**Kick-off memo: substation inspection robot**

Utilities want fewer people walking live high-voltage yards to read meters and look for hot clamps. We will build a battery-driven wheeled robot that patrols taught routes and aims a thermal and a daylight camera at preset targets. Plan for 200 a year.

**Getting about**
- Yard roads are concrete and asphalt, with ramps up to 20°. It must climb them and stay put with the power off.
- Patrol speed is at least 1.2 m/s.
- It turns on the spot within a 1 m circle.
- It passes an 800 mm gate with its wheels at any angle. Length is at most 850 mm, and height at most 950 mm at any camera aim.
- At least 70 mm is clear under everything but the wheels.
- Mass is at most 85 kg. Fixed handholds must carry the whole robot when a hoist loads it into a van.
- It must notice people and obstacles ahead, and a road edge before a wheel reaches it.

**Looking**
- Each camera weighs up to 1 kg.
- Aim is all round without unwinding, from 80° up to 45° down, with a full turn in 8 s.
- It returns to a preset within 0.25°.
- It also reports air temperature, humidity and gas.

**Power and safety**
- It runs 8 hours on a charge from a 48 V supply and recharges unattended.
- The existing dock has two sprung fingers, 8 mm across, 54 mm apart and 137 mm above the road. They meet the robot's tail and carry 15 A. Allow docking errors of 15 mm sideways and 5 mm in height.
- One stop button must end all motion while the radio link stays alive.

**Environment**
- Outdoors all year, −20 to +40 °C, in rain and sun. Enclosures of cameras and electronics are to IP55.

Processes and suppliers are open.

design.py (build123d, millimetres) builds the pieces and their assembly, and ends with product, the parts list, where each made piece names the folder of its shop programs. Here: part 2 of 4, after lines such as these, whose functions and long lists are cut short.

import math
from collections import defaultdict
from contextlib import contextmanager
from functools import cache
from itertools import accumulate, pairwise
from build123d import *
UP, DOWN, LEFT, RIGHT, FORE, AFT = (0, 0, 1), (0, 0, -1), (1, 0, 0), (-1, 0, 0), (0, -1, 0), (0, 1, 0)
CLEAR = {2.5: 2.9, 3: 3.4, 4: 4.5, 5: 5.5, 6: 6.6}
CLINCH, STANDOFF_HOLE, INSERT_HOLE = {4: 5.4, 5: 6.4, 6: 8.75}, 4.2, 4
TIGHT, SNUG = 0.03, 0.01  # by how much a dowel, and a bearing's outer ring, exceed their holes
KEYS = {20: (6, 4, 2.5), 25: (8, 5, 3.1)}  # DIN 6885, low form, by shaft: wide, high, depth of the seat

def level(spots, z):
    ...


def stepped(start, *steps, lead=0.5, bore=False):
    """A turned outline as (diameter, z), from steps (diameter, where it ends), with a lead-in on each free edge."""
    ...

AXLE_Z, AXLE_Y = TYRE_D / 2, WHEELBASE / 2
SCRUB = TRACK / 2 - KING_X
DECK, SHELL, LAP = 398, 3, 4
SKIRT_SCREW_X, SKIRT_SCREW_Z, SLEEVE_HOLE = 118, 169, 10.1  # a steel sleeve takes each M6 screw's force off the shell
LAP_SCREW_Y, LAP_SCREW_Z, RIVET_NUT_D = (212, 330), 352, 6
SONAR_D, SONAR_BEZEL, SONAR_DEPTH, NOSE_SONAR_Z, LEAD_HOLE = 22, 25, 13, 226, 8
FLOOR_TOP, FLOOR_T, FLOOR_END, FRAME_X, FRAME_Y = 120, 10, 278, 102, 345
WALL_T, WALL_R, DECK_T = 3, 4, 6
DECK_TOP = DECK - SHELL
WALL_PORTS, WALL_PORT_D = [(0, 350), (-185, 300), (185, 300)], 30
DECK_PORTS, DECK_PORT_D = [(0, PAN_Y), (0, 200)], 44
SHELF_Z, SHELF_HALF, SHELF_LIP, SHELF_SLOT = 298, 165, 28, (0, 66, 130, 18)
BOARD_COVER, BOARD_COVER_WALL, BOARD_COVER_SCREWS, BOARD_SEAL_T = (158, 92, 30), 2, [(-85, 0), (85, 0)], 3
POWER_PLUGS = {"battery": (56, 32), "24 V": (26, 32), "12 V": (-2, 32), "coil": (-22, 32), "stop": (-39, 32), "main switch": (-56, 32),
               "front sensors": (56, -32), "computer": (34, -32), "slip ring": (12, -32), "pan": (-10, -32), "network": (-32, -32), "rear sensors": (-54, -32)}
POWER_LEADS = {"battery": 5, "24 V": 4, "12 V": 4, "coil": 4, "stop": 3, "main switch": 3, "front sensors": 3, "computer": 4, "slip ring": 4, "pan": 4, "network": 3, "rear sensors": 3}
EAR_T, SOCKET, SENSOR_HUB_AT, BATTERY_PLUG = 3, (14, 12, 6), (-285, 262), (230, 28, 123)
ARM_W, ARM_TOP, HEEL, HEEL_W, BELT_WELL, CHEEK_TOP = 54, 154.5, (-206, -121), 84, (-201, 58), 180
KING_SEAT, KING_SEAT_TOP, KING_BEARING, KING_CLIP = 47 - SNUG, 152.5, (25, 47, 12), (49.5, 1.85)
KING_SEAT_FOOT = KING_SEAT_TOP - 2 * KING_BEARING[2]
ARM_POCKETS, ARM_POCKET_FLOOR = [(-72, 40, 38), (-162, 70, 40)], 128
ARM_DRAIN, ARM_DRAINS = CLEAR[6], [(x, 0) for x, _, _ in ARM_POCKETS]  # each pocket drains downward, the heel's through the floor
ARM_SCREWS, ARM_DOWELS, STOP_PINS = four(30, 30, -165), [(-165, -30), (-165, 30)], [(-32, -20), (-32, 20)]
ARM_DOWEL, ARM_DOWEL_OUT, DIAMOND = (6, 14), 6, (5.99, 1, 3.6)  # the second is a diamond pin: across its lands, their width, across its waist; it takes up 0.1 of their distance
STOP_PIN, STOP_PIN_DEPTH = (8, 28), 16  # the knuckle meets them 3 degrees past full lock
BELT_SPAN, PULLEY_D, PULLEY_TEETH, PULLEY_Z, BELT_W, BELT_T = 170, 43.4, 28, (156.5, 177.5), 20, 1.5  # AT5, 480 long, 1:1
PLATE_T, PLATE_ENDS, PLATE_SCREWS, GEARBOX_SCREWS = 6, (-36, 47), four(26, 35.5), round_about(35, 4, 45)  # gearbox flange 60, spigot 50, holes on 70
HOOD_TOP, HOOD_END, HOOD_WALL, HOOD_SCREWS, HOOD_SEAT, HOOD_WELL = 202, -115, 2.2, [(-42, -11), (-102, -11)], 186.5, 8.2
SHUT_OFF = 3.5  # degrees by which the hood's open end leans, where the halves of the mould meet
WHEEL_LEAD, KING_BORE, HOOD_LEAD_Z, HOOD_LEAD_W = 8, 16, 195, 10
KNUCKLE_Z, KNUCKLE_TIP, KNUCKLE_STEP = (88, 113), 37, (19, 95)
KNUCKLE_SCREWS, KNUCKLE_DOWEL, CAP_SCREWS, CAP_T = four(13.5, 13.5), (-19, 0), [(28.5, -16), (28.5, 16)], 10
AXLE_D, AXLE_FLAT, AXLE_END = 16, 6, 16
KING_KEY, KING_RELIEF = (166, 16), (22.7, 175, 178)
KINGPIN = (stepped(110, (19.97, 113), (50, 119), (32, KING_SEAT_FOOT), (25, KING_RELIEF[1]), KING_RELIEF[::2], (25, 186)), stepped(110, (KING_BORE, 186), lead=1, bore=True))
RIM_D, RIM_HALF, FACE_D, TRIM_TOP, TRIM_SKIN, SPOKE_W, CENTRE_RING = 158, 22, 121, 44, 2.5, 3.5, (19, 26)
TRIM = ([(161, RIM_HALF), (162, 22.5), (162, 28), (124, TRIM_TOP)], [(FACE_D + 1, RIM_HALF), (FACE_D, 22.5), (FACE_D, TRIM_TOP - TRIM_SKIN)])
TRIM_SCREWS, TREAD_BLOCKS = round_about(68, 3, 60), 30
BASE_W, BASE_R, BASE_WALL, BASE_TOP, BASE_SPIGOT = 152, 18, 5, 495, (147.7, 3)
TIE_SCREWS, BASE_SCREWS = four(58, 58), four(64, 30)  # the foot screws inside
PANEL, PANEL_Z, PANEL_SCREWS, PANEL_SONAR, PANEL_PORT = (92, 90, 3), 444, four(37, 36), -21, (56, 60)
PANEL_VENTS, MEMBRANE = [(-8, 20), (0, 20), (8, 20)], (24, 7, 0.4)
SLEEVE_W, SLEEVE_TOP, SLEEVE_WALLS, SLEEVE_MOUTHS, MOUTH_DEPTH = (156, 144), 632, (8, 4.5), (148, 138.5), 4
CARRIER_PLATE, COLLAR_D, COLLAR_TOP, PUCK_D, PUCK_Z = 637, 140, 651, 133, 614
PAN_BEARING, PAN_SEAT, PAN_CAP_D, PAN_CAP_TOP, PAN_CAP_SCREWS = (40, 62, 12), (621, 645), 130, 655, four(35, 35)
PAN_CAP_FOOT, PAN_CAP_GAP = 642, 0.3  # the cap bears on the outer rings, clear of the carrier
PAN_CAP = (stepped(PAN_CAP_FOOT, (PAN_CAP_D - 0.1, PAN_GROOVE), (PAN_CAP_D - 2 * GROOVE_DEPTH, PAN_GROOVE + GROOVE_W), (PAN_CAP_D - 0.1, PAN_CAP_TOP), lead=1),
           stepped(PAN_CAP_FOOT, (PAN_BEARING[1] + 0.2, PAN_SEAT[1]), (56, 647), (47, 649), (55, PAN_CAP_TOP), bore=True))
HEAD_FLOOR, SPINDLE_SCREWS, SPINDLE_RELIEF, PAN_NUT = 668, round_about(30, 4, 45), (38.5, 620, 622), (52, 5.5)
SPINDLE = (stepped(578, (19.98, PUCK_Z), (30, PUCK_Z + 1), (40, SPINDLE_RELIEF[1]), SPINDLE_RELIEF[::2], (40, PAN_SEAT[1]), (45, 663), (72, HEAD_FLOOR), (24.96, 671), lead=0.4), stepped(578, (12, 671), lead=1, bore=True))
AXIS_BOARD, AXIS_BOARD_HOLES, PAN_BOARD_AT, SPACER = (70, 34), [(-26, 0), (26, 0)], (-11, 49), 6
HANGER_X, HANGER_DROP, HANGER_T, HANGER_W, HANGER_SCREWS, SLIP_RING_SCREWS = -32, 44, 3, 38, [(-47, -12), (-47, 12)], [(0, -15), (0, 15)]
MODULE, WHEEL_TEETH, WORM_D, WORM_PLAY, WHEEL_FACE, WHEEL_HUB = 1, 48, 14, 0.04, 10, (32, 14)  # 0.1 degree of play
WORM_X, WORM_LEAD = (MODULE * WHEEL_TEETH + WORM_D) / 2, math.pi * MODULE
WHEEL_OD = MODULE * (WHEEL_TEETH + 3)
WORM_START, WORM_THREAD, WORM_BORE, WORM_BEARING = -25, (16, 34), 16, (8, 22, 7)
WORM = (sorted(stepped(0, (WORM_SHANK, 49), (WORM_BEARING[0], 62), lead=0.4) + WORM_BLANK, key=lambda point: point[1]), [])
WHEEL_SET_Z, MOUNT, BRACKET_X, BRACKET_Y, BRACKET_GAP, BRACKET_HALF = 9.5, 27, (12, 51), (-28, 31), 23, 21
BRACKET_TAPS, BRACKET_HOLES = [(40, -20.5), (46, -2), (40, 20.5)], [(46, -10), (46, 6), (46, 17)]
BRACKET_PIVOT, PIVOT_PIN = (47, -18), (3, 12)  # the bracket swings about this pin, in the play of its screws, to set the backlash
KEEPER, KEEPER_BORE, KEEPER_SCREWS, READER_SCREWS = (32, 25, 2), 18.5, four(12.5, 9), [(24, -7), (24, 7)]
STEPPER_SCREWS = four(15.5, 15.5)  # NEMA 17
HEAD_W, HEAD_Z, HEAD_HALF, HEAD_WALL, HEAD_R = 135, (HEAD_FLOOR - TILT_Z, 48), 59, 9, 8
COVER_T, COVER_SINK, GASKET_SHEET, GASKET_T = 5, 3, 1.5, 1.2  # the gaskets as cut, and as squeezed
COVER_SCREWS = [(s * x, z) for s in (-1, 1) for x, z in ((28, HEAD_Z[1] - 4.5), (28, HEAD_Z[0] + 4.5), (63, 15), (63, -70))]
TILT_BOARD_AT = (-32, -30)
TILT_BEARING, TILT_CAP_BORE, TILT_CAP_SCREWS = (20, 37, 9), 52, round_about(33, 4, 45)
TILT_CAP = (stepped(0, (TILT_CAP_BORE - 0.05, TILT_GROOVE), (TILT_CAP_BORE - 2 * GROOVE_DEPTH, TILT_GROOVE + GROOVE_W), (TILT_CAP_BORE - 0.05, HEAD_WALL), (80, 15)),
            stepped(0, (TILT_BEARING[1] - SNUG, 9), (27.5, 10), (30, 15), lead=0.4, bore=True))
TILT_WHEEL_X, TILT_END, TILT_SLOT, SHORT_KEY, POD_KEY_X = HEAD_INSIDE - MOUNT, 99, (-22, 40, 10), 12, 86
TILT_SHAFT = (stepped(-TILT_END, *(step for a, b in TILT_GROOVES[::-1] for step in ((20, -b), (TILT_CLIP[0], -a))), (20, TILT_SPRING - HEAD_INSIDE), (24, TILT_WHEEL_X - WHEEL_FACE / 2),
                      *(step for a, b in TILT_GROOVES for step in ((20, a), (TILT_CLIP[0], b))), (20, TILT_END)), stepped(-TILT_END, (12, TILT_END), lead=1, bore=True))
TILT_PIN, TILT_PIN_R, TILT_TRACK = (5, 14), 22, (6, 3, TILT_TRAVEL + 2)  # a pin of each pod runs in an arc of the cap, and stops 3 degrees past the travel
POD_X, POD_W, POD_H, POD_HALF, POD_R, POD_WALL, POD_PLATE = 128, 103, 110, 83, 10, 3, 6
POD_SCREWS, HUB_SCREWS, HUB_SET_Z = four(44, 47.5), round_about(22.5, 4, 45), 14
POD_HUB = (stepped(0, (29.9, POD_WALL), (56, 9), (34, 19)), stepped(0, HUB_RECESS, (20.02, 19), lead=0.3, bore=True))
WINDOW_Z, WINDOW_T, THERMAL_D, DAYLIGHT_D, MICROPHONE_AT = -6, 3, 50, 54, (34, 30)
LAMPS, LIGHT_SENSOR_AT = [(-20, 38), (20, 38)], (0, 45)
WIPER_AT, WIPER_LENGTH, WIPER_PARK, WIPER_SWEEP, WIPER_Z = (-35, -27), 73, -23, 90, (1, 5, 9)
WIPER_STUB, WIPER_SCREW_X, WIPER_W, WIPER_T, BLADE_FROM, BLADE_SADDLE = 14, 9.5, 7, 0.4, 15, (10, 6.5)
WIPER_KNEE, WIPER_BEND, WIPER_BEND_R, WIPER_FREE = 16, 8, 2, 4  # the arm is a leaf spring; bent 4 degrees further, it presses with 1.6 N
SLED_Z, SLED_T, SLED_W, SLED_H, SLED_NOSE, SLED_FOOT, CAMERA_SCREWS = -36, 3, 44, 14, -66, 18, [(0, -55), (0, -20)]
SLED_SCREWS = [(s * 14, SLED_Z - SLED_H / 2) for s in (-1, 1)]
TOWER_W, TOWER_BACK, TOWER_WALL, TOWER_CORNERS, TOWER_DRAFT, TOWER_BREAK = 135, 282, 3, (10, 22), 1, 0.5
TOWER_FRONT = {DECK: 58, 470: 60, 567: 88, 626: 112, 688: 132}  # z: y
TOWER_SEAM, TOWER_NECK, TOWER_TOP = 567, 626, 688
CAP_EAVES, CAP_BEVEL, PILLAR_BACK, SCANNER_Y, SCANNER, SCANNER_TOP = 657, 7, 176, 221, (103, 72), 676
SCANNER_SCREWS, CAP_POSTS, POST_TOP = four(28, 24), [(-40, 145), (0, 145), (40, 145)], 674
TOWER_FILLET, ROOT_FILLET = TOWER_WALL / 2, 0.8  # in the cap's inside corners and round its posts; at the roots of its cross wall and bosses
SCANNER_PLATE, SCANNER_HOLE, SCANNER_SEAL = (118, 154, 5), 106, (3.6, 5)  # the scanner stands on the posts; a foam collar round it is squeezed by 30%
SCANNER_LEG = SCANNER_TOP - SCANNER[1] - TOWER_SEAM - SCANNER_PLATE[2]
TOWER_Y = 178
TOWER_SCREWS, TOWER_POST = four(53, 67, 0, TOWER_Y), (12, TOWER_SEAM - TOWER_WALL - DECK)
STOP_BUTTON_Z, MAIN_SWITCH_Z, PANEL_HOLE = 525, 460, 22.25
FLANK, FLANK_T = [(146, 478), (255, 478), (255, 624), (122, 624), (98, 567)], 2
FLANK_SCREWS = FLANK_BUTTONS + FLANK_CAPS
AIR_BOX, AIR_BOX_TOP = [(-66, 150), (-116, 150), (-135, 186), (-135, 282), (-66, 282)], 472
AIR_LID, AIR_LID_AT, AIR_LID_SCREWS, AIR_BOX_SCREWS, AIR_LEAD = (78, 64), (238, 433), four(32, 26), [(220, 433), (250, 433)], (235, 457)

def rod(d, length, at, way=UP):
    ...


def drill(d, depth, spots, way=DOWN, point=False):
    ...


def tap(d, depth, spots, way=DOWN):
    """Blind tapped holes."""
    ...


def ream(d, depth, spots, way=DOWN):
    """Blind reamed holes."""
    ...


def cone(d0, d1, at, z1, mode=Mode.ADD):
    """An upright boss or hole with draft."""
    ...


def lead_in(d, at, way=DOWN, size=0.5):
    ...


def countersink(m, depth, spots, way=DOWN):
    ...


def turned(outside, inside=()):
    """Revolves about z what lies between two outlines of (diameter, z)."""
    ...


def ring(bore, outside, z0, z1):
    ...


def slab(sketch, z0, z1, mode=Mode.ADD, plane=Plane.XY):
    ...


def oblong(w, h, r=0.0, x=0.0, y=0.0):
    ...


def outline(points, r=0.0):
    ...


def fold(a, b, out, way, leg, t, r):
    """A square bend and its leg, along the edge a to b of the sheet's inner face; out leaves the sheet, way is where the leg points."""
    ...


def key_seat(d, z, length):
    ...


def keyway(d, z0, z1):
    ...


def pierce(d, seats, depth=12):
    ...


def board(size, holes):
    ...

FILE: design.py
def make_board_seal():
    """Closes the cover's slots round the leads; a knife cut from the edge lets each one in"""
    with BuildPart() as p:
        slab(oblong(BOARD_COVER[0] - 14, BOARD_COVER[1] - 2, 4), 0, BOARD_SEAL_T)
        for name, at in POWER_PLUGS.items():
            drill(POWER_LEADS[name], BOARD_SEAL_T, [(*at, BOARD_SEAL_T)])
    return p.part


def make_axis_board():
    return board(AXIS_BOARD, AXIS_BOARD_HOLES)


# Steering corner

def nose_outline(r, end):
    """Round about the kingpin, and straight from there to x = end."""
    with BuildSketch() as s:
        Circle(r)
        with Locations((end / 2, 0)):
            Rectangle(abs(end), 2 * r)
    return s.sketch


def arm_outline():
    with BuildSketch() as s:
        add(nose_outline(ARM_W / 2, HEEL[1]))
        add(oblong(HEEL[1] - HEEL[0], HEEL_W, 4, sum(HEEL) / 2))
        fillet([v for v in s.vertices() if abs(v.X - HEEL[1]) < 0.01 and abs(abs(v.Y) - ARM_W / 2) < 0.01], 7.5)
    return s.sketch


def belt_well():
    """In the heel; with the motor plate and the hood it shuts the belt in."""
    return oblong(120, BELT_WELL[1], 9.5, BELT_WELL[0] + 60)


def make_steering_arm():
    with BuildPart() as p:
        slab(arm_outline(), FLOOR_TOP, CHEEK_TOP)
        slab(belt_well(), ARM_TOP, CHEEK_TOP, Mode.SUBTRACT)
        slab(oblong(200, 100, 0, HEEL[1] + 100), ARM_TOP, CHEEK_TOP, Mode.SUBTRACT)
        for x, length, w in ARM_POCKETS:
            slab(oblong(length, w, 10, x), ARM_POCKET_FLOOR, ARM_TOP, Mode.SUBTRACT)
        drill(ARM_DRAIN, ARM_POCKET_FLOOR - FLOOR_TOP, level(ARM_DRAINS, FLOOR_TOP), UP)
        drill(KING_SEAT, KING_SEAT_TOP - FLOOR_TOP, [(0, 0, FLOOR_TOP)], UP)
        drill(KING_BEARING[1] - 6, ARM_TOP - FLOOR_TOP, [(0, 0, FLOOR_TOP)], UP)
        drill(*KING_CLIP, [(0, 0, KING_SEAT_FOOT)])
        lead_in(KING_SEAT, (0, 0, FLOOR_TOP), UP)
        tap(6, 14, level(ARM_SCREWS, FLOOR_TOP), UP)
        ream(6 - TIGHT, 8, level(ARM_DOWELS, FLOOR_TOP), UP)
        ream(STOP_PIN[0] - TIGHT, STOP_PIN_DEPTH, level(STOP_PINS, FLOOR_TOP), UP)
        tap(5, 12, [(x - BELT_SPAN, y, CHEEK_TOP) for x, y in PLATE_SCREWS])
        tap(4, 10, level(HOOD_SCREWS, ARM_TOP))
    return p.part


def make_kingpin():
    with BuildPart() as p:
        turned(*KINGPIN)
        key_seat(KING_BEARING[0], *KING_KEY)
        drill(5, 6, level(KNUCKLE_SCREWS, KNUCKLE_Z[1]), UP)
        drill(4, 6, [(*KNUCKLE_DOWEL, KNUCKLE_Z[1])], UP)
    return p.part


def lead_chamber():
    """Open below: the wheel's plug goes in through the axle seat, out here, and back up the kingpin."""
    return oblong(AXLE_END + KING_BORE / 2, KING_BORE, 6, AXLE_END / 2 - KING_BORE / 4)


def make_knuckle():
    low, top = KNUCKLE_Z
    with BuildPart() as p:
        slab(nose_outline(ARM_W / 2, KNUCKLE_TIP), low, top)
        fillet(p.edges().filter_by(Axis.Z).group_by(Axis.X)[-1], 3)
        drill(AXLE_D, KNUCKLE_TIP - AXLE_END + 6, [(KNUCKLE_TIP, 0, AXLE_Z)], RIGHT)
        lead_in(AXLE_D, (KNUCKLE_TIP, 0, AXLE_Z), RIGHT)
        slab(oblong(40, 60, 0, KNUCKLE_STEP[0] + 20), low, KNUCKLE_STEP[1], Mode.SUBTRACT)
        drill(20, 3.2, [(0, 0, top)])
        slab(lead_chamber(), low, top, Mode.SUBTRACT)
        drill(CLEAR[5], top - low, level(KNUCKLE_SCREWS, top))
        drill(6, top - low, level(CAP_SCREWS, top))
        ream(4 - TIGHT, 6, [(*KNUCKLE_DOWEL, top)])
    return p.part


def make_axle_cap():
    """Presses on the axle's flat, 1 mm clear of the knuckle."""
    with BuildPart() as p:
        slab(oblong(17, ARM_W - 4, 3, CAP_SCREWS[0][0]), 0, CAP_T)
        drill(CLEAR[6], CAP_T, level(CAP_SCREWS, CAP_T))
    return p.part


def make_motor_plate():
    """Its slots tension the belt."""
    with BuildPart() as p:
        with BuildSketch():
            add(oblong(PLATE_ENDS[1] - PLATE_ENDS[0], HEEL_W + 4, 4, sum(PLATE_ENDS) / 2))
            Circle(25.1, mode=Mode.SUBTRACT)
            with Locations(*PLATE_SCREWS):
                SlotCenterToCenter(3, 6, mode=Mode.SUBTRACT)
        extrude(amount=PLATE_T)
        drill(5, PLATE_T, level(GEARBOX_SCREWS, PLATE_T))
    return p.part


def hood_end(z):
    return HOOD_END + (z - ARM_TOP) * math.tan(math.radians(SHUT_OFF))


def hood_body(inset=0.0):
    """With 1 degree of draft, and open toward the frame."""
    foot, top, bevel = ARM_W / 2 + 0.4 - inset, HOOD_TOP - inset, 6 - 0.6 * inset
    eaves = foot - (top - bevel - ARM_TOP) * math.tan(math.radians(1))
    side = [(foot, ARM_TOP), (eaves, top - bevel), (eaves - bevel, top)]
    with BuildSketch() as section:
        Polygon(*side, *((-y, z) for y, z in side[::-1]), align=None)
        fillet([v for v in section.vertices() if v.Y > ARM_TOP + 1], 4 - inset)
    with BuildPart() as p:
        slab(section.sketch, HOOD_END, 0, plane=Plane.YZ)
        revolve(Plane.YZ * (section.sketch & oblong(foot, 2 * top, 0, foot / 2, top)), Axis((0, 0, 0), DOWN), 180)
        slab(outline([(HOOD_END, ARM_TOP), (hood_end(HOOD_TOP), HOOD_TOP), (HOOD_END, HOOD_TOP)]), -ARM_W, ARM_W, Mode.SUBTRACT, Plane.XZ)
    return p.part


def hood_room():
    """Its hollow; an end wall hangs down to just over the belt, slotted for the wheel's lead."""
    inside = hood_end(HOOD_TOP) + 1.8
    end_wall = outline([(HOOD_END, CHEEK_TOP), (inside - 0.4, CHEEK_TOP), (inside, HOOD_TOP), (HOOD_END, HOOD_TOP)])
    slot = outline([(s * (HOOD_LEAD_W / 2 + more), z) for s, more, z in ((-1, 0.4, CHEEK_TOP), (1, 0.4, CHEEK_TOP), (1, 0, HOOD_TOP), (-1, 0, HOOD_TOP))])
    with BuildPart() as wall:
        slab(end_wall, -ARM_W, ARM_W, plane=Plane.XZ)
        slab(slot, HOOD_END, 0, Mode.SUBTRACT, Plane.YZ)
    return hood_body(HOOD_WALL) - wall.part


def make_belt_hood():
    outer, room = hood_body(), hood_room()
    with BuildPart() as p:
        add(outer)
        add(room, mode=Mode.SUBTRACT)
        for x, y in HOOD_SCREWS:
            cone(10.4, 12.4, (x, y, ARM_TOP), HOOD_TOP - 1)
            cone(5.4, CLEAR[4], (x, y, ARM_TOP), HOOD_SEAT, Mode.SUBTRACT)
            cone(HOOD_WELL - 0.6, HOOD_WELL, (x, y, HOOD_SEAT), HOOD_TOP, Mode.SUBTRACT)
    return p.part


def trim_windows():
    with BuildSketch() as s:
        Circle(FACE_D / 2 - 1)
        Circle(CENTRE_RING[1] / 2, mode=Mode.SUBTRACT)
        with PolarLocations(FACE_D / 2, 3):
            Rectangle(FACE_D, SPOKE_W, mode=Mode.SUBTRACT)
        fillet(s.vertices(), 2.6)
        Circle(CENTRE_RING[0] / 2)
    return s.sketch


def make_wheel_trim():
    with BuildPart() as p:
        turned(*TRIM)
        slab(trim_windows(), TRIM_TOP - TRIM_SKIN - 1, TRIM_TOP, Mode.SUBTRACT)
        tap(4, 8, level(TRIM_SCREWS, RIM_HALF), UP)
    return p.part


# Pedestal and pan

def base_section():
    """The ports of the foot screws are open to the hollow, so that the die has one mandrel."""
    with BuildSketch() as void:
        Rectangle(BASE_W - 2 * BASE_WALL, BASE_W - 2 * BASE_WALL)
        for x, y in TIE_SCREWS:
            with Locations((x * 1.2, y * 1.2)):
                SlotCenterToCenter(0.4 * math.hypot(x, y), 13, rotation=math.copysign(45, x * y), mode=Mode.SUBTRACT)
        for x, y in BASE_SCREWS:
            with Locations((x * 1.2, y)):
                SlotCenterToCenter(0.4 * abs(x), 14, mode=Mode.SUBTRACT)
        fillet([v for v in void.vertices() if max(abs(v.X), abs(v.Y)) > BASE_W / 2 - BASE_WALL - 0.01], 2)
    with BuildSketch() as s:
        RectangleRounded(BASE_W, BASE_W, BASE_R)
        add(void.sketch, mode=Mode.SUBTRACT)
        with Locations(*BASE_SCREWS):
            Circle(CLEAR[6] / 2, mode=Mode.SUBTRACT)
        with Locations(*((x - math.copysign(5, x), y) for x, y in BASE_SCREWS)):
            Rectangle(10, 4, mode=Mode.SUBTRACT)
    return s.sketch


def panel_plane():
    return Plane((0, -BASE_W / 2, PANEL_Z), LEFT, FORE)


def make_pedestal_base():
    w, high = BASE_SPIGOT
    with BuildPart() as p:
        slab(base_section(), DECK_TOP, BASE_TOP + high)
        slab(oblong(200, 200) - oblong(w, w, BASE_R - 2), BASE_TOP, BASE_TOP + high, Mode.SUBTRACT)
        tap(6, 18, level(TIE_SCREWS, BASE_TOP + high))
        slab(oblong(*PANEL_PORT, 8, 0, -6), -BASE_WALL - 1, 1, Mode.SUBTRACT, panel_plane())
        drill(4, BASE_WALL, [panel_plane().from_local_coords(at) for at in PANEL_SCREWS], AFT)
    return p.part


def make_pedestal_panel():
    with BuildPart() as p:
        slab(oblong(*PANEL[:2], 4), 0, PANEL[2])
        for d, spots in ((CLEAR[4], PANEL_SCREWS), (SONAR_D, [(0, PANEL_SONAR)]), (2, PANEL_VENTS)):
            drill(d, PANEL[2], level(spots, PANEL[2]))
    return p.part


def sleeve_body(z0, z1, walls=(0, 0)):
    """Its outside, or with walls its hollow; the wall grows toward the foot, where the casting is fed."""
    at = lambda ends, z: ends[0] + (ends[1] - ends[0]) * (z - BASE_TOP) / (SLEEVE_TOP - BASE_TOP)
    with BuildPart() as p:
        loft([(Plane.XY.offset(z) * oblong(*[at(SLEEVE_W, z) - 2 * at(walls, z)] * 2, BASE_R - at(walls, z))).faces()[0] for z in (z0, z1)])
    return p.part


def make_pedestal_sleeve():
    outer, room = sleeve_body(BASE_TOP, SLEEVE_TOP), sleeve_body(BASE_TOP, SLEEVE_TOP, SLEEVE_WALLS)
    with BuildPart() as p:
        add(outer)
        add(room, mode=Mode.SUBTRACT)
        for w, z in zip(SLEEVE_MOUTHS, (BASE_TOP, SLEEVE_TOP - MOUTH_DEPTH)):
            slab(oblong(w, w, BASE_R - 3), z, z + MOUTH_DEPTH, Mode.SUBTRACT)
    return p.part


def pan_board_holes():
    return [(x + PAN_BOARD_AT[0], y + PAN_BOARD_AT[1]) for x, y in AXIS_BOARD_HOLES]


def make_pan_carrier():
    with BuildPart() as p:
        slab(oblong(SLEEVE_W[1], SLEEVE_W[1], BASE_R), SLEEVE_TOP, CARRIER_PLATE)
        turned([(PUCK_D - 2, PUCK_Z), (PUCK_D, PUCK_Z + 1), (PUCK_D, SLEEVE_TOP - 3), (SLEEVE_MOUTHS[1] - 0.3, SLEEVE_TOP - 3), (SLEEVE_MOUTHS[1] - 0.3, SLEEVE_TOP)])
        turned([(COLLAR_D, CARRIER_PLATE), (COLLAR_D, COLLAR_TOP - 1), (COLLAR_D - 2, COLLAR_TOP)])
        drill(PAN_CAP_D, COLLAR_TOP - PAN_CAP_FOOT + PAN_CAP_GAP, [(0, 0, COLLAR_TOP)])
        lead_in(PAN_CAP_D, (0, 0, COLLAR_TOP), size=1)
        drill(PAN_BEARING[1], 2 * PAN_BEARING[2], [(0, 0, PAN_SEAT[1])])
        lead_in(PAN_BEARING[1], (0, 0, PAN_CAP_FOOT - PAN_CAP_GAP))
        drill(PAN_BEARING[1] - 6, 10, [(0, 0, PUCK_Z)], UP)
        drill(CLEAR[6], 10, level(TIE_SCREWS, CARRIER_PLATE))
        drill(CLEAR[4], 40, level(PAN_CAP_SCREWS, PUCK_Z), UP)
        tap(4, 12, level(BRACKET_HOLES + HANGER_SCREWS, PUCK_Z), UP)
        tap(3, 10, level(pan_board_holes(), PUCK_Z), UP)
        ream(PIVOT_PIN[0] - TIGHT, 7, [(*BRACKET_PIVOT, PUCK_Z)], UP)
    return p.part


def make_pan_cap():
    with BuildPart() as p:
        turned(*PAN_CAP)
        tap(4, 8.5, level(PAN_CAP_SCREWS, PAN_CAP_FOOT), UP)
    return p.part


PAN_KEY_Z = PUCK_Z - MOUNT + 4


def make_pan_spindle():
    with BuildPart() as p:
        turned(*SPINDLE)
        key_seat(20, PAN_KEY_Z, SHORT_KEY)
        drill(CLEAR[5], 5, level(SPINDLE_SCREWS, HEAD_FLOOR))
    return p.part


def make_slip_ring_hanger():
    t, top, low = HANGER_T, PUCK_Z - HANGER_T - WALL_R, PUCK_Z - HANGER_DROP + HANGER_T + WALL_R
    with BuildPart() as p:
        slab(oblong(HANGER_W, top - low, 0, 0, (top + low) / 2), HANGER_X - t, HANGER_X, plane=Plane.YZ)
        fold((HANGER_X - t, -HANGER_W / 2, top), (HANGER_X - t, HANGER_W / 2, top), UP, RIGHT, 16, t, WALL_R)
        fold((HANGER_X, -HANGER_W / 2, low), (HANGER_X, HANGER_W / 2, low), DOWN, LEFT, 46, t, WALL_R)
        drill(CLEAR[4], t, level(HANGER_SCREWS, PUCK_Z))
        drill(22.5, t, [(0, 0, PUCK_Z - HANGER_DROP)], UP)
        drill(3, t, level(SLIP_RING_SCREWS, PUCK_Z - HANGER_DROP), UP)
    return p.part


# Worm drive

WORM_ROOT = WORM_D - 2.5 * MODULE
WORM_TIP = WORM_LEAD / 2 + WORM_PLAY - 2.5 * MODULE * math.tan(math.radians(20))  # the groove's width at its root


def make_worm():
    """One start, right hand; a crest lies on +x in the middle of the thread."""
    middle, depth = sum(WORM_THREAD) / 2, 2.4 * MODULE
    r0, r1, z, spread = WORM_ROOT / 2, WORM_ROOT / 2 + depth, middle - 3.5 * WORM_LEAD, depth * math.tan(math.radians(20))
    section = Face(Wire.make_polygon([(r0, 0, z - WORM_TIP / 2), (r1, 0, z - WORM_TIP / 2 - spread), (r1, 0, z + WORM_TIP / 2 + spread), (r0, 0, z + WORM_TIP / 2)]))
    turn = Solid.sweep(section, Edge.make_helix(WORM_LEAD, WORM_LEAD, r0, (0, 0, z)), is_frenet=True)
    with BuildPart() as p:
        turned(*WORM)
        for k in range(7):
            add(turn.moved(Location((0, 0, k * WORM_LEAD))), mode=Mode.SUBTRACT, clean=False)
        ream(5, WORM_BORE, [(0, 0, 0)], UP)
        drill(3, 6, [(0, 0, 6)], LEFT)
    return p.part


def wheel_section(z):
    """The teeth at that height of the face: what the worm's thread leaves as it rolls past. A gap lies on +x in the middle of the face."""
    pitch, worm, tip, flank = MODULE * WHEEL_TEETH / 2, WORM_D / 2, WORM_D / 2 + 1.25 * MODULE, math.tan(math.radians(20))
    throat = lambda r: WORM_X - math.sqrt(r * r - z * z)
    polar = lambda r, a: (r * math.cos(a), r * math.sin(a), z)

    def gap(radius, side):
        reach = []
        for r in (tip - k * MODULE / 40 for k in range(101)):
            if throat(r) <= radius:
                y, swing = WORM_LEAD * (0.25 + side * math.asin(z / r) / 2 / math.pi) - (r - worm) * flank, math.acos(throat(r) / radius)
                reach.append(y / pitch + abs(radius * math.sin(swing) / pitch - swing))
        return side * max(reach)

    root, top = throat(tip), min(throat(worm - MODULE), WHEEL_OD / 2)
    radii, edges = [root + (top - root) * k / 4 for k in range(5)], []
    ahead, behind = [gap(r, 1) for r in radii], [gap(r, -1) for r in radii]
    for k in range(WHEEL_TEETH):
        a, b = (2 * math.pi * n / WHEEL_TEETH for n in (k, k + 1))
        rise, fall = [polar(r, a + turn) for r, turn in zip(radii, ahead)], [polar(r, b + turn) for r, turn in zip(radii, behind)][::-1]
        edges += [Edge.make_spline(rise, parameters=range(5)), Edge.make_line(rise[-1], fall[0]), Edge.make_spline(fall, parameters=range(5)), Edge.make_line(fall[-1], polar(root, b + ahead[0]))]
    return Wire(edges)


def make_worm_wheel():
    with BuildPart() as p:
        add(Solid.make_loft([wheel_section(WHEEL_FACE * (k / 6 - 0.5)) for k in range(7)]))
        turned(stepped(0, WHEEL_HUB, lead=0.3))
        drill(20, 30, [(0, 0, WHEEL_HUB[1])])
        lead_in(20, (0, 0, WHEEL_HUB[1]))
        lead_in(20, (0, 0, -WHEEL_FACE / 2), UP)
        keyway(20, -WHEEL_FACE, WHEEL_HUB[1])
        drill(5, 20, [(0, 0, WHEEL_SET_Z)], RIGHT)
    return p.part


def make_worm_bracket():
    (x0, x1), (y0, y1), gap, half = BRACKET_X, BRACKET_Y, BRACKET_GAP, BRACKET_HALF
    with BuildPart() as p:
        slab(outline([(y0, -half), (-gap, -half), (-gap, half), (gap, half), (gap, -half), (y1, -half), (y1, MOUNT), (y0, MOUNT)]), x0, x1, plane=Plane.YZ)
        drill(33, MOUNT - half, [(0, 0, MOUNT)])
        drill(22.25, y1 + y0 + 5, [(WORM_X, y0, 0)], AFT)  # the motor floats here until the worm has centred it
        drill(CLEAR[3], -gap - y0, [(WORM_X + x, y0, z) for x, z in STEPPER_SCREWS], AFT)
        drill(WORM_BEARING[1] - SNUG, WORM_BEARING[2], [(WORM_X, y1, 0)], FORE)
        drill(WORM_BEARING[1] - 3, y1 - gap, [(WORM_X, y1, 0)], FORE)
        drill(3, y1 - gap, [(WORM_X + x, y1, z) for x, z in KEEPER_SCREWS], FORE)
        drill(CLEAR[4], y1 - gap, [(WORM_X + x, y1, z) for x, z in STEPPER_SCREWS], FORE)  # for the driver
        drill(4, MOUNT - half, level(BRACKET_TAPS, MOUNT))
        drill(CLEAR[4], MOUNT - half, level(BRACKET_HOLES, MOUNT))
        drill(PIVOT_PIN[0] + 0.02, MOUNT - half, [(*BRACKET_PIVOT, MOUNT)])
        countersink(3, MOUNT - half, level(READER_SCREWS, MOUNT))
    return p.part


def make_bearing_keeper():
    """Takes the worm's thrust from the outer ring."""
    with BuildPart() as p:
        slab(oblong(*KEEPER[:2], 3), 0, KEEPER[2])
        for d, spots in ((KEEPER_BORE, [(0, 0)]), (CLEAR[3], KEEPER_SCREWS)):
            drill(d, KEEPER[2], level(spots, KEEPER[2]))
    return p.part


# Head and pods

def head_outline(inset=0.0):
    return oblong(HEAD_W - 2 * inset, HEAD_Z[1] - HEAD_Z[0] - 2 * inset, 3 if inset else HEAD_R, 0, sum(HEAD_Z) / 2)


def head_section():
    return head_outline() - head_outline(HEAD_WALL)


def make_head_housing():
    with BuildPart() as p:
        slab(head_section(), -HEAD_HALF, HEAD_HALF, plane=Plane.XZ)
        for s in (-1, 1):
            tap(4, 11, [(x, s * HEAD_HALF, z) for x, z in COVER_SCREWS], (0, -s, 0))
            drill(TILT_CAP_BORE, HEAD_WALL, [(s * HEAD_W / 2, 0, 0)], (-s, 0, 0))
            lead_in(TILT_CAP_BORE, (s * HEAD_W / 2, 0, 0), (-s, 0, 0), 1)
            drill(4, HEAD_WALL, [(s * HEAD_W / 2, *at) for at in TILT_CAP_SCREWS], (-s, 0, 0))
        drill(CLEAR[4], HEAD_WALL, [(HEAD_W / 2, *at) for at in BRACKET_TAPS], RIGHT)
        drill(PIVOT_PIN[0] - TIGHT, HEAD_WALL, [(HEAD_W / 2, *BRACKET_PIVOT)], RIGHT)
        drill(25, HEAD_WALL, [(0, 0, HEAD_Z[0])], UP)
        drill(5, HEAD_WALL, level(SPINDLE_SCREWS, HEAD_Z[0]), UP)
    return p.part


def cover_notches():
    """The screw heads sit in notches that run out at the cover's edge."""
    return [oblong(8.4, 20, 4.19, x, z + math.copysign(5.8, z)) if abs(x) < 40 else oblong(20, 8.4, 4.19, x + math.copysign(5.8, x), z) for x, z in COVER_SCREWS]


def tilt_board_holes():
    return [(-TILT_BOARD_AT[0], TILT_BOARD_AT[1] + along) for along, _ in AXIS_BOARD_HOLES]


def head_cover(standoffs):
    with BuildPart() as p:
        slab(head_outline(), 0, COVER_T)
        chamfer(p.edges().group_by(Axis.Z)[-1], 1)
        for notch in cover_notches():
            slab(notch, COVER_T - COVER_SINK, COVER_T, Mode.SUBTRACT)
        drill(CLEAR[4], COVER_T, level(COVER_SCREWS, COVER_T))
        drill(STANDOFF_HOLE, COVER_T, level(standoffs, COVER_T))
    return p.part


def make_head_front_cover():
    return head_cover([])


def make_head_rear_cover():
    return head_cover(tilt_board_holes())


def make_head_gasket():
    with BuildPart() as p:
        slab(head_section(), 0, GASKET_SHEET)
        drill(CLEAR[4], GASKET_SHEET, level(COVER_SCREWS, GASKET_SHEET))
    return p.part


def tilt_track():
    w, _, half = TILT_TRACK
    with BuildSketch() as s:
        with BuildLine(mode=Mode.PRIVATE) as arc:
            CenterArc((0, 0), TILT_PIN_R, 90 - half, 2 * half)
        SlotArc(arc.edge(), w)
    return s.sketch


def make_tilt_cap():
    top = TILT_CAP[0][-1][1]
    with BuildPart() as p:
        turned(*TILT_CAP)
        slab(tilt_track(), top - TILT_TRACK[1], top, Mode.SUBTRACT)
        countersink(4, 6, level(TILT_CAP_SCREWS, top))
    return p.part


TILT_KEYS = (-POD_KEY_X, TILT_WHEEL_X + 4, POD_KEY_X)


def wire_slot():
    return oblong(TILT_SLOT[2], TILT_SLOT[1], TILT_SLOT[2] / 2 - 0.01, 0, TILT_SLOT[0])


def make_tilt_shaft():
    with BuildPart() as p:
        turned(*TILT_SHAFT)
        for z in TILT_KEYS:
            key_seat(20, z, SHORT_KEY)
        slab(wire_slot(), -15, 0, Mode.SUBTRACT, Plane.YZ)
    return p.part


def make_pod_hub():
    with BuildPart() as p:
        turned(*POD_HUB)
        keyway(20, 0, POD_HUB[0][-1][1])
        drill(4, 6, level(HUB_SCREWS, POD_WALL), UP)
        drill(TILT_PIN[0] - TIGHT, 6, [(0, TILT_PIN_R, POD_WALL)], UP)
        drill(5, 20, [(0, 0, HUB_SET_Z)], RIGHT)
    return p.part


def pod_section():
    with BuildSketch() as s:
        RectangleRounded(POD_W - 2 * POD_WALL, POD_H - 2 * POD_WALL, 1)
        for x, y in POD_SCREWS:
            add(oblong(20, 20, 4.5, x + math.copysign(5.5, x), y + math.copysign(5.5, y)), mode=Mode.SUBTRACT)
    with BuildSketch() as wall:
        RectangleRounded(POD_W, POD_H, POD_R)
        add(s.sketch, mode=Mode.SUBTRACT)
    return wall.sketch

def make_pod_tube():
    """The hub sits in its -x wall."""
    with BuildPart() as p:
        slab(pod_section(), -POD_HALF, POD_HALF, plane=Plane.XZ)
        for e in (-1, 1):
            tap(4, 12, [(x, e * POD_HALF, z) for x, z in POD_SCREWS], (0, -e, 0))
        drill(30, POD_WALL, [(-POD_W / 2, 0, 0)], LEFT)
        drill(CLEAR[4], POD_WALL, [(-POD_W / 2, *at) for at in HUB_SCREWS], LEFT)
        drill(TILT_PIN[0] + 0.2, POD_WALL, [(-POD_W / 2, 0, -TILT_PIN_R)], LEFT)
    return p.part


def make_pod_gasket():
    with BuildPart() as p:
        slab(pod_section(), 0, GASKET_SHEET)
        drill(CLEAR[4], GASKET_SHEET, level(POD_SCREWS, GASKET_SHEET))
    return p.part


def pod_plate(window, *holes):
    with BuildPart() as p:
        slab(oblong(POD_W, POD_H, POD_R), 0, POD_PLATE)
        chamfer(p.edges().group_by(Axis.Z)[-1], 1.5)
        if window:
            drill(window + 0.3, WINDOW_T, [(0, WINDOW_Z, POD_PLATE)])
            drill(window - 6, POD_PLATE, [(0, WINDOW_Z, POD_PLATE)])
        for d, spots in ((CLEAR[4], POD_SCREWS), *holes):
            drill(d, POD_PLATE, level(spots, POD_PLATE))
    return p.part


def make_thermal_plate():
    return pod_plate(THERMAL_D, (4, [MICROPHONE_AT]))


def make_daylight_plate():
    return pod_plate(DAYLIGHT_D, (10, [*LAMPS, WIPER_AT]), (8, [LIGHT_SENSOR_AT]))


def make_pod_back():
    return pod_plate(0, (CLEAR[4], SLED_SCREWS))


def sled_outline(inset=0.0, foot=0.0, r=0.0):
    nose, back = SLED_NOSE + inset, POD_HALF + GASKET_T - foot
    return oblong(SLED_W - 2 * inset, back - nose, r, 0, (back + nose) / 2)


def make_camera_sled():
    """A channel whose solid foot is screwed to the pod's back; the camera's weight tips it by 0.01 degree."""
    with BuildPart() as p:
        slab(sled_outline(), SLED_Z - SLED_H, SLED_Z)
        slab(sled_outline(SLED_T, SLED_FOOT, 6.5), SLED_Z - SLED_H, SLED_Z - SLED_T, Mode.SUBTRACT)
        drill(CLEAR[3], SLED_T, level(CAMERA_SCREWS, SLED_Z))
        tap(4, 12, [(x, POD_HALF + GASKET_T, z) for x, z in SLED_SCREWS], FORE)
    return p.part


def wiper_outline(length):
    with BuildSketch() as s:
        Circle(5.5)
        SlotCenterPoint(((length - WIPER_W / 2) / 2, 0), (length - WIPER_W / 2, 0), WIPER_W)
        fillet([v for v in s.vertices() if 2 < v.X < 6 and abs(v.Y) > 3], 4)
    return s.sketch


def make_wiper_hub():
    low, under, top = WIPER_Z
    with BuildPart() as p:
        slab(wiper_outline(WIPER_STUB), under, top)
        add(rod(11, under - low, (0, 0, low)))
        drill(4, top, [(0, 0, top)])
        drill(3, top - under, [(WIPER_SCREW_X, 0, top)])
        drill(3, 6, [(0, 0, under)], RIGHT)
    return p.part


WIPER_SLANT = (WIPER_Z[2] - BLADE_SADDLE[1]) / math.tan(math.radians(WIPER_BEND))
BLADE_MIDDLE = (BLADE_FROM + WIPER_LENGTH) / 2
WIPER_TIP = BLADE_MIDDLE + BLADE_SADDLE[0] / 2


def make_wiper_arm():
    """Cranked down from the hub to the middle of the blade; the shaft's end and one screw hold it."""
    under = [(-6, WIPER_Z[2]), (WIPER_KNEE, WIPER_Z[2]), (WIPER_KNEE + WIPER_SLANT, BLADE_SADDLE[1]), (WIPER_TIP, BLADE_SADDLE[1])]
    mitre = WIPER_T * math.tan(math.radians(WIPER_BEND / 2))
    with BuildSketch() as side:
        Polygon(*under, *((x + mitre, z + WIPER_T) for x, z in under[::-1]), align=None)
        fillet([v for v in side.vertices() if 0 < v.X < BLADE_MIDDLE], WIPER_BEND_R)
    with BuildPart() as p:
        slab(side.sketch, -6, 6, plane=Plane.XZ)
        slab(wiper_outline(WIPER_TIP), 0, 2 * WIPER_Z[2], Mode.INTERSECT)
        for d, x in ((4.2, 0), (3.2, WIPER_SCREW_X)):
            drill(d, WIPER_T, [(x, 0, WIPER_Z[2])], UP)
    return p.part


# Tower

def tower_lean(z):
    return (z - DECK) * math.tan(math.radians(TOWER_DRAFT))


def tower_section(z, inset=0.0):
    (z0, y0), (z1, y1) = next(pair for pair in pairwise(TOWER_FRONT.items()) if z <= pair[1][0])
    front, back = y0 + (y1 - y0) * (z - z0) / (z1 - z0) + inset, TOWER_BACK - tower_lean(z) - inset
    with BuildSketch() as s:
        add(oblong(TOWER_W - 2 * (tower_lean(z) + inset), back - front, 0, 0, (back + front) / 2))
        fillet(s.vertices().group_by(Axis.Y)[0], TOWER_CORNERS[0] - inset)
        fillet(s.vertices().group_by(Axis.Y)[-1], TOWER_CORNERS[1] - inset)
    return (Plane.XY.offset(z) * s.sketch).faces()[0]


def tower_cup(z0, z1, inset=0.0, bevel=2):
    """The outside of a storey, or with an inset its hollow; each is open below."""
    top, bevel = z1 - inset, bevel - 0.4 * inset
    levels = [z0, *(z for z in TOWER_FRONT if z0 < z < z1), top - bevel]
    with BuildPart() as p:
        loft([tower_section(z, inset) for z in levels] + [tower_section(top, inset + bevel)], ruled=True)
    return p.part


def tower_side(s):
    """A side wall's outer face; its x and y are the robot's y and z."""
    return Plane((s * (TOWER_W / 2 - tower_lean(0)), 0, 0), AFT, (1, 0, s * math.tan(math.radians(TOWER_DRAFT))))


def tower_back(z):
    return Plane((0, TOWER_BACK - tower_lean(z), z), RIGHT, (0, 1, math.tan(math.radians(TOWER_DRAFT))))


def flank_seats(z0, z1):
    return [Plane(tower_side(s).from_local_coords(at), z_dir=tower_side(s).z_dir * s) for s in (-1, 1) for at in FLANK_SCREWS if z0 < at[1] < z1]


def rib(length, root, tip, x, y, z0, z1, turn=0, mode=Mode.ADD):
    loft([(Pos(x, y, z) * Rot(0, 0, turn) * oblong(length + t, t)).faces()[0] for t, z in ((root, z0), (tip, z1))], mode=mode)


def post_rims(part, z):
    """The round edges about the cap's posts at that height."""
    return [e for e in part.edges().filter_by(GeomType.CIRCLE) if any((e.arc_center - Vector(x, y, z)).length < 0.01 for x, y in CAP_POSTS)]


def creases(part, above):
    """The edges at which two faces meet at an angle, but for those of its open underside."""
    sides = defaultdict(list)
    for face in part.faces():
        for e in face.edges():
            sides[e].append(face.normal_at(e @ 0.5))
    return [e for e, (a, b) in sides.items() if a.get_angle(b) > 20 and e.center().Z > above + 0.01]


def tower_base_moulding():
    outer, room = tower_cup(DECK, TOWER_SEAM, bevel=TOWER_BREAK), tower_cup(DECK, TOWER_SEAM, TOWER_WALL, TOWER_BREAK + 1.5)
    with BuildPart() as p:
        add(outer)
        add(room, mode=Mode.SUBTRACT)
        for s in (-1, 1):
            rib(70, 2, 1.4, s * (TOWER_W / 2 - tower_lean(TOWER_SEAM) - TOWER_WALL - 1.2), 180, TOWER_SEAM, TOWER_SEAM + 4, 90)
        drill(SLEEVE_HOLE, TOWER_WALL, level(TOWER_SCREWS, TOWER_SEAM))
    return p.part


def make_tower_base():
    with BuildPart() as p:
        add(tower_base_moulding())
        drill(WALL_PORT_D, TOWER_WALL, level(DECK_PORTS[1:], TOWER_SEAM))
        pierce(INSERT_HOLE, flank_seats(DECK, TOWER_SEAM), 6)
        pierce(PANEL_HOLE, [tower_back(z) for z in (STOP_BUTTON_Z, MAIN_SWITCH_Z)])
        for d, spots in ((INSERT_HOLE, AIR_BOX_SCREWS), (LEAD_HOLE, [AIR_LEAD])):
            drill(d, 6, [(-TOWER_W / 2, *at) for at in spots], LEFT)
    return p.part


def make_tower_post():
    d, length = TOWER_POST
    with BuildPart() as p:
        add(rod(d, length, (0, 0, 0)))
        tap(6, 14, [(0, 0, 0)], UP)
        tap(6, 14, [(0, 0, length)])
    return p.part


def scanner_feet():
    return [(x, y + SCANNER_Y) for x, y in SCANNER_SCREWS]


def make_scanner_plate():
    """Carries the scanner on the four posts, and leads its heat into them."""
    w, length, t = SCANNER_PLATE
    with BuildPart() as p:
        slab(oblong(w, length, 4, 0, TOWER_Y), 0, t)
        slab(oblong(76, 50, 8, 0, TOWER_Y - 36), 0, t, Mode.SUBTRACT)
        for d, spots in ((CLEAR[6], TOWER_SCREWS), (WALL_PORT_D + 6, DECK_PORTS[1:])):
            drill(d, t, level(spots, t))
        countersink(4, t, level(scanner_feet(), 0), UP)
    return p.part


def make_scanner_seal():
    waist = SCANNER[0] - 2
    with BuildPart() as p:
        ring(waist, waist + 2 * SCANNER_SEAL[0], 0, SCANNER_SEAL[1])
    return p.part


def tower_head_moulding():
    outer, room = tower_cup(TOWER_SEAM, TOWER_NECK, bevel=TOWER_BREAK), tower_cup(TOWER_SEAM, TOWER_NECK, TOWER_WALL, TOWER_BREAK + 1.5)
    under = TOWER_NECK - TOWER_WALL
    with BuildPart() as p:
        add(outer)
        add(room, mode=Mode.SUBTRACT)
        cone(SCANNER_HOLE, SCANNER_HOLE + 0.2, (0, SCANNER_Y, under), TOWER_NECK, Mode.SUBTRACT)
        for x, y in CAP_POSTS:
            cone(14, 12, (x, y, TOWER_NECK), POST_TOP)
            cone(9.6, 7.6, (x, y, under), POST_TOP - TOWER_WALL, Mode.SUBTRACT)
        fillet(post_rims(p.part, TOWER_NECK), TOWER_FILLET)
        fillet(post_rims(p.part, under), TOWER_FILLET + TOWER_WALL)
        drill(3.2, TOWER_WALL, level(CAP_POSTS, POST_TOP))
    return p.part


def make_tower_head():
    with BuildPart() as p:
        add(tower_head_moulding())
        pierce(INSERT_HOLE, flank_seats(TOWER_SEAM, TOWER_NECK), 6)
    return p.part


def scanner_gap():
    """What the cap leaves open for the beams."""
    with BuildPart() as p:
        slab(outline([(PILLAR_BACK - 1, TOWER_NECK), (TOWER_BACK + 40, TOWER_NECK), (TOWER_BACK + 40, CAP_EAVES), (PILLAR_BACK + 1, CAP_EAVES)]), -100, 100, plane=Plane.YZ)
    return p.part


def tower_cap_rooms():
    """Its hollow, which a cross wall parts in two."""
    room = tower_cup(TOWER_NECK, TOWER_TOP, TOWER_WALL, CAP_BEVEL)
    with BuildPart() as p:
        add(room)
        fillet(creases(p.part, TOWER_NECK), TOWER_FILLET)
        rib(TOWER_W, 3.2, 1, 0, PILLAR_BACK - 9, TOWER_TOP, TOWER_NECK, mode=Mode.SUBTRACT)
        fillet(creases(p.part, TOWER_NECK), ROOT_FILLET)
    return p.part


def make_tower_cap():
    outer, rooms, gap, under = tower_cup(TOWER_NECK, TOWER_TOP, bevel=CAP_BEVEL), tower_cap_rooms(), scanner_gap(), TOWER_TOP - TOWER_WALL
    with BuildPart() as p:
        add(outer)
        add(rooms, mode=Mode.SUBTRACT)
        add(gap, mode=Mode.SUBTRACT)
        for x, y in CAP_POSTS:
            cone(6, 6.4, (x, y, POST_TOP), under)
        fillet(post_rims(p.part, under), ROOT_FILLET)
        for x, y in CAP_POSTS:
            cone(2.35, 2.15, (x, y, POST_TOP), under, Mode.SUBTRACT)
    return p.part


def make_tower_flank():
    with BuildPart() as p:
        slab(outline(FLANK, 4), 0, FLANK_T)
        drill(3.2, FLANK_T, level(FLANK_SCREWS, FLANK_T))
    return p.part


def air_lid_plane():
    return Plane((AIR_BOX[2][0], *AIR_LID_AT), FORE, RIGHT)


def make_air_box():
    """Holds the temperature, humidity and gas sensors; it is open below."""
    lid, tower = air_lid_plane(), tower_cup(DECK, TOWER_SEAM)
    with BuildPart() as blank:
        slab(outline(AIR_BOX, 4), DECK, AIR_BOX_TOP)
        chamfer(blank.edges().group_by(Axis.Z)[-1], 3)
    with BuildPart() as p:
        add(blank.part)
        slab(offset(outline(AIR_BOX), -3, kind=Kind.INTERSECTION, mode=Mode.PRIVATE), DECK, AIR_BOX_TOP - 4, Mode.SUBTRACT)
        for at in AIR_LID_SCREWS:
            add(Solid.make_cone(6, 3.5, 6, Plane(lid.from_local_coords((*at, -3)), z_dir=LEFT)))
        add(tower, mode=Mode.SUBTRACT)
        slab(oblong(46, 36, 17), -4, 1, Mode.SUBTRACT, lid)
        drill(1.75, 10, [lid.from_local_coords(at) for at in AIR_LID_SCREWS], LEFT)
        drill(CLEAR[3], 3, [(AIR_BOX[0][0], *at) for at in AIR_BOX_SCREWS], RIGHT)
        drill(LEAD_HOLE, 3, [(AIR_BOX[0][0], *AIR_LEAD)], RIGHT)
    return p.part


def make_air_lid():
    with BuildPart() as p:
        with BuildSketch():
            RectangleRounded(*AIR_LID, 4)
            for z, length in ((-9, 12), (0, 24), (9, 12)):
                with Locations((0, z)):
                    SlotCenterToCenter(length, 3, mode=Mode.SUBTRACT)
        extrude(amount=FLANK_T)
        drill(2.5, FLANK_T, level(AIR_LID_SCREWS, FLANK_T))
    return p.part

# Bought pieces, drawn to their catalogue sizes

SCREWS = {"Cap screw": ("ISO4762", {3: 5.5, 4: 7, 5: 8.5, 6: 10}), "Button screw": ("ISO7380", {3: 5.7, 4: 7.6, 5: 9.5, 6: 10.5}),
          "Countersunk screw": ("ISO10642", {3: 6.72, 4: 8.96, 5: 11.2}), "Set screw": ("ISO4026", {3: 3, 5: 5}), "Tapping screw": ("TAPPING", {2.2: 4.2, 2.9: 5.5})}
BEARINGS = {"Kingpin": (*KING_BEARING, 32), "Pan": (*PAN_BEARING, 47), "Tilt": (*TILT_BEARING, 25), "Worm": (*WORM_BEARING, 12.5)}  # bore, outside, width, inner ring
GEARMOTOR_SHAFT, GEARMOTOR_TOP, GEARMOTOR_PLUGS, MOTOR_PULLEY_SET = 14, 152, [(-10, 0), (10, 0)], 167
STEPPER, STEPPER_PLUG, READER, READER_Z = (42, 38), (-27, 0, -30), (15.6, 29), 15
SLIP_RING_Z, SLIP_RING_LENGTH, SLIP_RING_STUB = PUCK_Z - HANGER_DROP + HANGER_T, 28, 13
CAMERA, CAMERA_BACK, LAMP_LENGTH, WIPER_MOTOR = (44, 56, 60), -4, 22, (16, 40)
BUTTON_DEPTH, ANTENNA_STUB, AIR_SENSOR, WASHERS = 44, 12, (20, 22, 16), {5: (5.3, 10, 1), 6: (6.4, 12, 1.6)}
WIPER_PRESS = 0.03  # by how much the arm's spring flattens the lip


def screw_size(name):
    kind, _, size = name.rpartition(" ")
    return (kind, *map(float, size.lstrip("M").split("x")))


def hexagon(flats):
    with BuildSketch() as s:
        RegularPolygon(flats / 2, 6, major_radius=False)
    return s.sketch


def round_part(outside, inside=()):
    with BuildPart() as p:
        turned(outside, inside)
    return p.part


def make_ring(bore, outside, height):
    return round_part([(outside, 0), (outside, height)], [(bore, 0), (bore, height)])


def make_screw(name):
    kind, d, length = screw_size(name)
    across = SCREWS[kind][1][d]
    head = {"Cap screw": [(d, 0), (across, 0), (across, 0.9 * d), (0.9 * across, d)],
            "Button screw": [(d, 0), (across, 0), (across, 0.08 * d), (0.9 * across, 0.22 * d), (0.68 * across, 0.42 * d), (0.41 * across, 0.55 * d)],
            "Countersunk screw": [(d, (d - across) / 2), (across, 0)], "Set screw": [(d, 0)],
            "Tapping screw": [(d, 0), (across, 0), (across, 0.48 * d), (0.66 * across, 0.83 * d)]}[kind]
    tip, top = (0.2 * d, 0.8 * d) if kind == "Tapping screw" else (0.78 * d, 0.11 * d), head[-1][1]
    with BuildPart() as p:
        turned([(tip[0], -length), (d, tip[1] - length), *head])
        slab(hexagon((0.8 if kind == "Cap screw" else 0.55) * d), top - 0.4 * d, top, Mode.SUBTRACT)
    return p.part


def make_dowel(d, length):
    return round_part([(0.8 * d, 0), (d, 0.1 * d), (d, length - 0.1 * d), (0.8 * d, length)])


def make_diamond_pin():
    """Its head bears on two lands, at +x and -x."""
    (d, length), (across, land, waist) = ARM_DOWEL, DIAMOND
    with BuildPart() as p:
        turned([(0.8 * d, 0), (across, 0.1 * d), (across, ARM_DOWEL_OUT), (d, ARM_DOWEL_OUT), (d, length - 0.1 * d), (0.8 * d, length)])
        for s in (-1, 1):
            slab(outline([(x, s * y) for x, y in ((-d / 2, d), (-d / 2, land / 2), (0, waist / 2), (d / 2, land / 2), (d / 2, d))][::s]), 0, ARM_DOWEL_OUT, Mode.SUBTRACT)
    return p.part


def make_o_ring(root, cord):
    with BuildPart() as p:
        Torus((root + cord) / 2, cord / 2)
    return p.part


def make_key(shaft, length):
    w, h, _ = KEYS[shaft]
    with BuildPart() as p:
        slab(oblong(w, length, w / 2 - 0.01), 0, h, plane=Plane.YZ)
    return p.part


def make_clinch_nut(m):
    shank, (across, high) = CLINCH[m], {4: (7.9, 2), 5: (8.7, 2), 6: (11, 4)}[m]
    return round_part([(shank, -0.9), (shank, 0), (across, 0), (across, high)], [(m, -0.9), (m, high)])


def make_rivet_nut():
    return round_part([(RIVET_NUT_D, -10), (RIVET_NUT_D, 0), (9, 0), (9, LAP - SHELL)], [(4, -10), (4, LAP - SHELL)])


def make_insert():
    return round_part([(INSERT_HOLE, -3), (INSERT_HOLE, 0)], [(3, -3), (3, 0)])


def make_grommet(d, t):
    """For a hole d in a wall t; its lips stand 3 high, and dam what water creeps along the wall."""
    return round_part([(d + 1, -3), (d + 4, 0), (d, 0), (d, t), (d + 4, t), (d + 1, t + 3)], [(d - 6, -3), (d - 6, t + 3)])


def make_cable_entry(t, ways):
    """A split grommet for a port of the deck, which closes round each lead."""
    with BuildPart() as p:
        turned([(DECK_PORT_D + 1, -3), (DECK_PORT_D + 4, 0), (DECK_PORT_D, 0), (DECK_PORT_D, t), (DECK_PORT_D + 4, t), (DECK_PORT_D + 1, t + 3)])
        for x, y, d in ways.values():
            drill(d, t + 6, [(x, y, t + 3)])
    return p.part


def make_pad(w, length, h):
    with BuildPart() as p:
        slab(oblong(w, length, 3), 0, h)
    return p.part


def make_scanner_leg():
    with BuildPart() as p:
        slab(hexagon(8), 0, SCANNER_LEG)
        add(rod(4, 6, (0, 0, SCANNER_LEG)))
        drill(4, 10, HERE, UP)
    return p.part


def make_edge_strip():
    """Lines the shelf's cable slot."""
    x, y, length, w = SHELF_SLOT
    grown = lambda by: oblong(length + 2 * by, w + 2 * by, 8 + by, x, y)
    with BuildPart() as p:
        slab(grown(0), 0, WALL_T)
        for z in (-1, WALL_T):
            slab(grown(2), z, z + 1)
        slab(grown(-1.5), -1, WALL_T + 1, Mode.SUBTRACT)
    return p.part


def make_nut(d, flats, height):
    with BuildPart() as p:
        slab(hexagon(flats), 0, height)
        drill(d, height, [(0, 0, height)])
    return p.part


def make_lock_nut(d, face, across, height):
    with BuildPart() as p:
        turned([(face, 0), (across, 1.7), (across, height)], [(d, 0), (d, height)])
        with BuildSketch() as slots, PolarLocations(across / 2, 4):
            Rectangle(4, 5)
        extrude(slots.sketch, height, mode=Mode.SUBTRACT)
    return p.part


def make_circlip(bore, outside, t):
    with BuildPart() as p:
        ring(bore, outside, -t, 0)
        slab(oblong(outside, bore / 5, 0, outside / 2), -t, 0, Mode.SUBTRACT)
    return p.part


def raceway(d, width):
    """The track of the balls, on a diameter of d."""
    return [(d, width / 3), (d - width / 6, 0.4 * width), (d - width / 6, 0.6 * width), (d, 2 * width / 3)]


def make_inner_ring(name):
    bore, _, width, shoulder = BEARINGS[name]
    return round_part([(shoulder, 0), *raceway(shoulder, width), (shoulder, width)], [(bore, 0), (bore, width)])


def make_outer_ring(name):
    """With its balls and seals."""
    bore, outside, width, shoulder = BEARINGS[name]
    land = outside - (shoulder - bore) * 0.8
    return round_part([(outside, 0), (outside, width)], [(land, 0), (land, 0.3), (shoulder + 0.1, 0.3), *raceway(shoulder + 0.1, width), (shoulder + 0.1, width - 0.3), (land, width - 0.3), (land, width)])


def pulley_teeth(bore):
    with BuildSketch() as s:
        Circle(PULLEY_D / 2)
        with PolarLocations(PULLEY_D / 2, PULLEY_TEETH):
            Trapezoid(4.4, 2.4, 65, rotation=90, mode=Mode.SUBTRACT)
        Circle(bore / 2, mode=Mode.SUBTRACT)
    return s.sketch


def make_kingpin_pulley():
    bore, low = KING_BEARING[0], PULLEY_Z[0]
    with BuildPart() as p:
        slab(pulley_teeth(bore), *PULLEY_Z)
        turned([(32, KING_SEAT_TOP), (32, low - 1), (48, low - 1), (48, low)], [(bore, KING_SEAT_TOP), (bore, low)])
        keyway(bore, KING_SEAT_TOP, PULLEY_Z[1])
    return p.part


def make_motor_pulley():
    with BuildPart() as p:
        slab(pulley_teeth(GEARMOTOR_SHAFT), *PULLEY_Z)
        ring(GEARMOTOR_SHAFT, 48, PULLEY_Z[1], PULLEY_Z[1] + 1)
        slab(oblong(9.3, 5, 0, 4.65), PULLEY_Z[0], PULLEY_Z[1] + 1, Mode.SUBTRACT)
        drill(5, PULLEY_D, [(0, 0, MOTOR_PULLEY_SET)], RIGHT)
    return p.part


def make_belt():
    with BuildPart() as p:
        with BuildSketch(Plane.XY.offset(sum(PULLEY_Z) / 2)), Locations((-BELT_SPAN / 2, 0)):
            SlotCenterToCenter(BELT_SPAN, PULLEY_D + 2 * BELT_T)
            SlotCenterToCenter(BELT_SPAN, PULLEY_D, mode=Mode.SUBTRACT)
        extrude(amount=BELT_W / 2, both=True)
    return p.part


def sockets(spots, z):
    """Each with its keyed plug in it."""
    for x, y, *round_plug in spots:
        if round_plug:
            add(rod(*round_plug[0], (x, y, z)))
        else:
            slab(oblong(*SOCKET[:2], 2, x, y), z, z + SOCKET[2])


def make_gearmotor_case():
    with BuildPart() as p:
        slab(oblong(60, 60, 3), 0, 6)
        turned([(49, -4), (50, -3.5), (50, 6), (56, 6), (56, 60), (52, 62)])
        slab(oblong(42, 42, 5), 62, GEARMOTOR_TOP)
        sockets(GEARMOTOR_PLUGS, GEARMOTOR_TOP)
        drill(CLEAR[5], 6, level(GEARBOX_SCREWS, 6))
        drill(GEARMOTOR_SHAFT + 0.1, 24.1, [(0, 0, -4)], UP)
    return p.part


def make_gearmotor_output():
    with BuildPart() as p:
        turned(stepped(-29, (GEARMOTOR_SHAFT, 20)))
        slab(oblong(9, 5, 0, 4.5), -27, -9)
    return p.part


def make_hub_stator():
    end, shoulder = AXLE_END - SCRUB, KNUCKLE_TIP - SCRUB
    with BuildPart() as p:
        turned([(AXLE_D - 1, end), (AXLE_D, end + 0.5), (AXLE_D, shoulder), (22, shoulder), (22, -16), (124, -16), (124, 16), (22, 16), (22, 28)])
        slab(oblong(AXLE_D, AXLE_D, 0, 0, -AXLE_FLAT - AXLE_D / 2), end, shoulder, Mode.SUBTRACT)
        drill(WHEEL_LEAD + 1, 30, [(0, 0, end)], UP)
    return p.part


def make_hub_rotor():
    dome = TRIM_TOP - TRIM_SKIN - 0.3
    with BuildPart() as p:
        turned([(RIM_D, -RIM_HALF), (RIM_D, RIM_HALF), (FACE_D - 0.2, RIM_HALF), (FACE_D - 0.2, dome - 1), (FACE_D - 2.2, dome)],
               [(22.1, -RIM_HALF), (22.1, -16.1), (125, -16.1), (125, 16.1), (22.1, 16.1), (22.1, 28.1)])
        drill(CLEAR[4], 2 * RIM_HALF, level(TRIM_SCREWS, RIM_HALF))
    return p.part
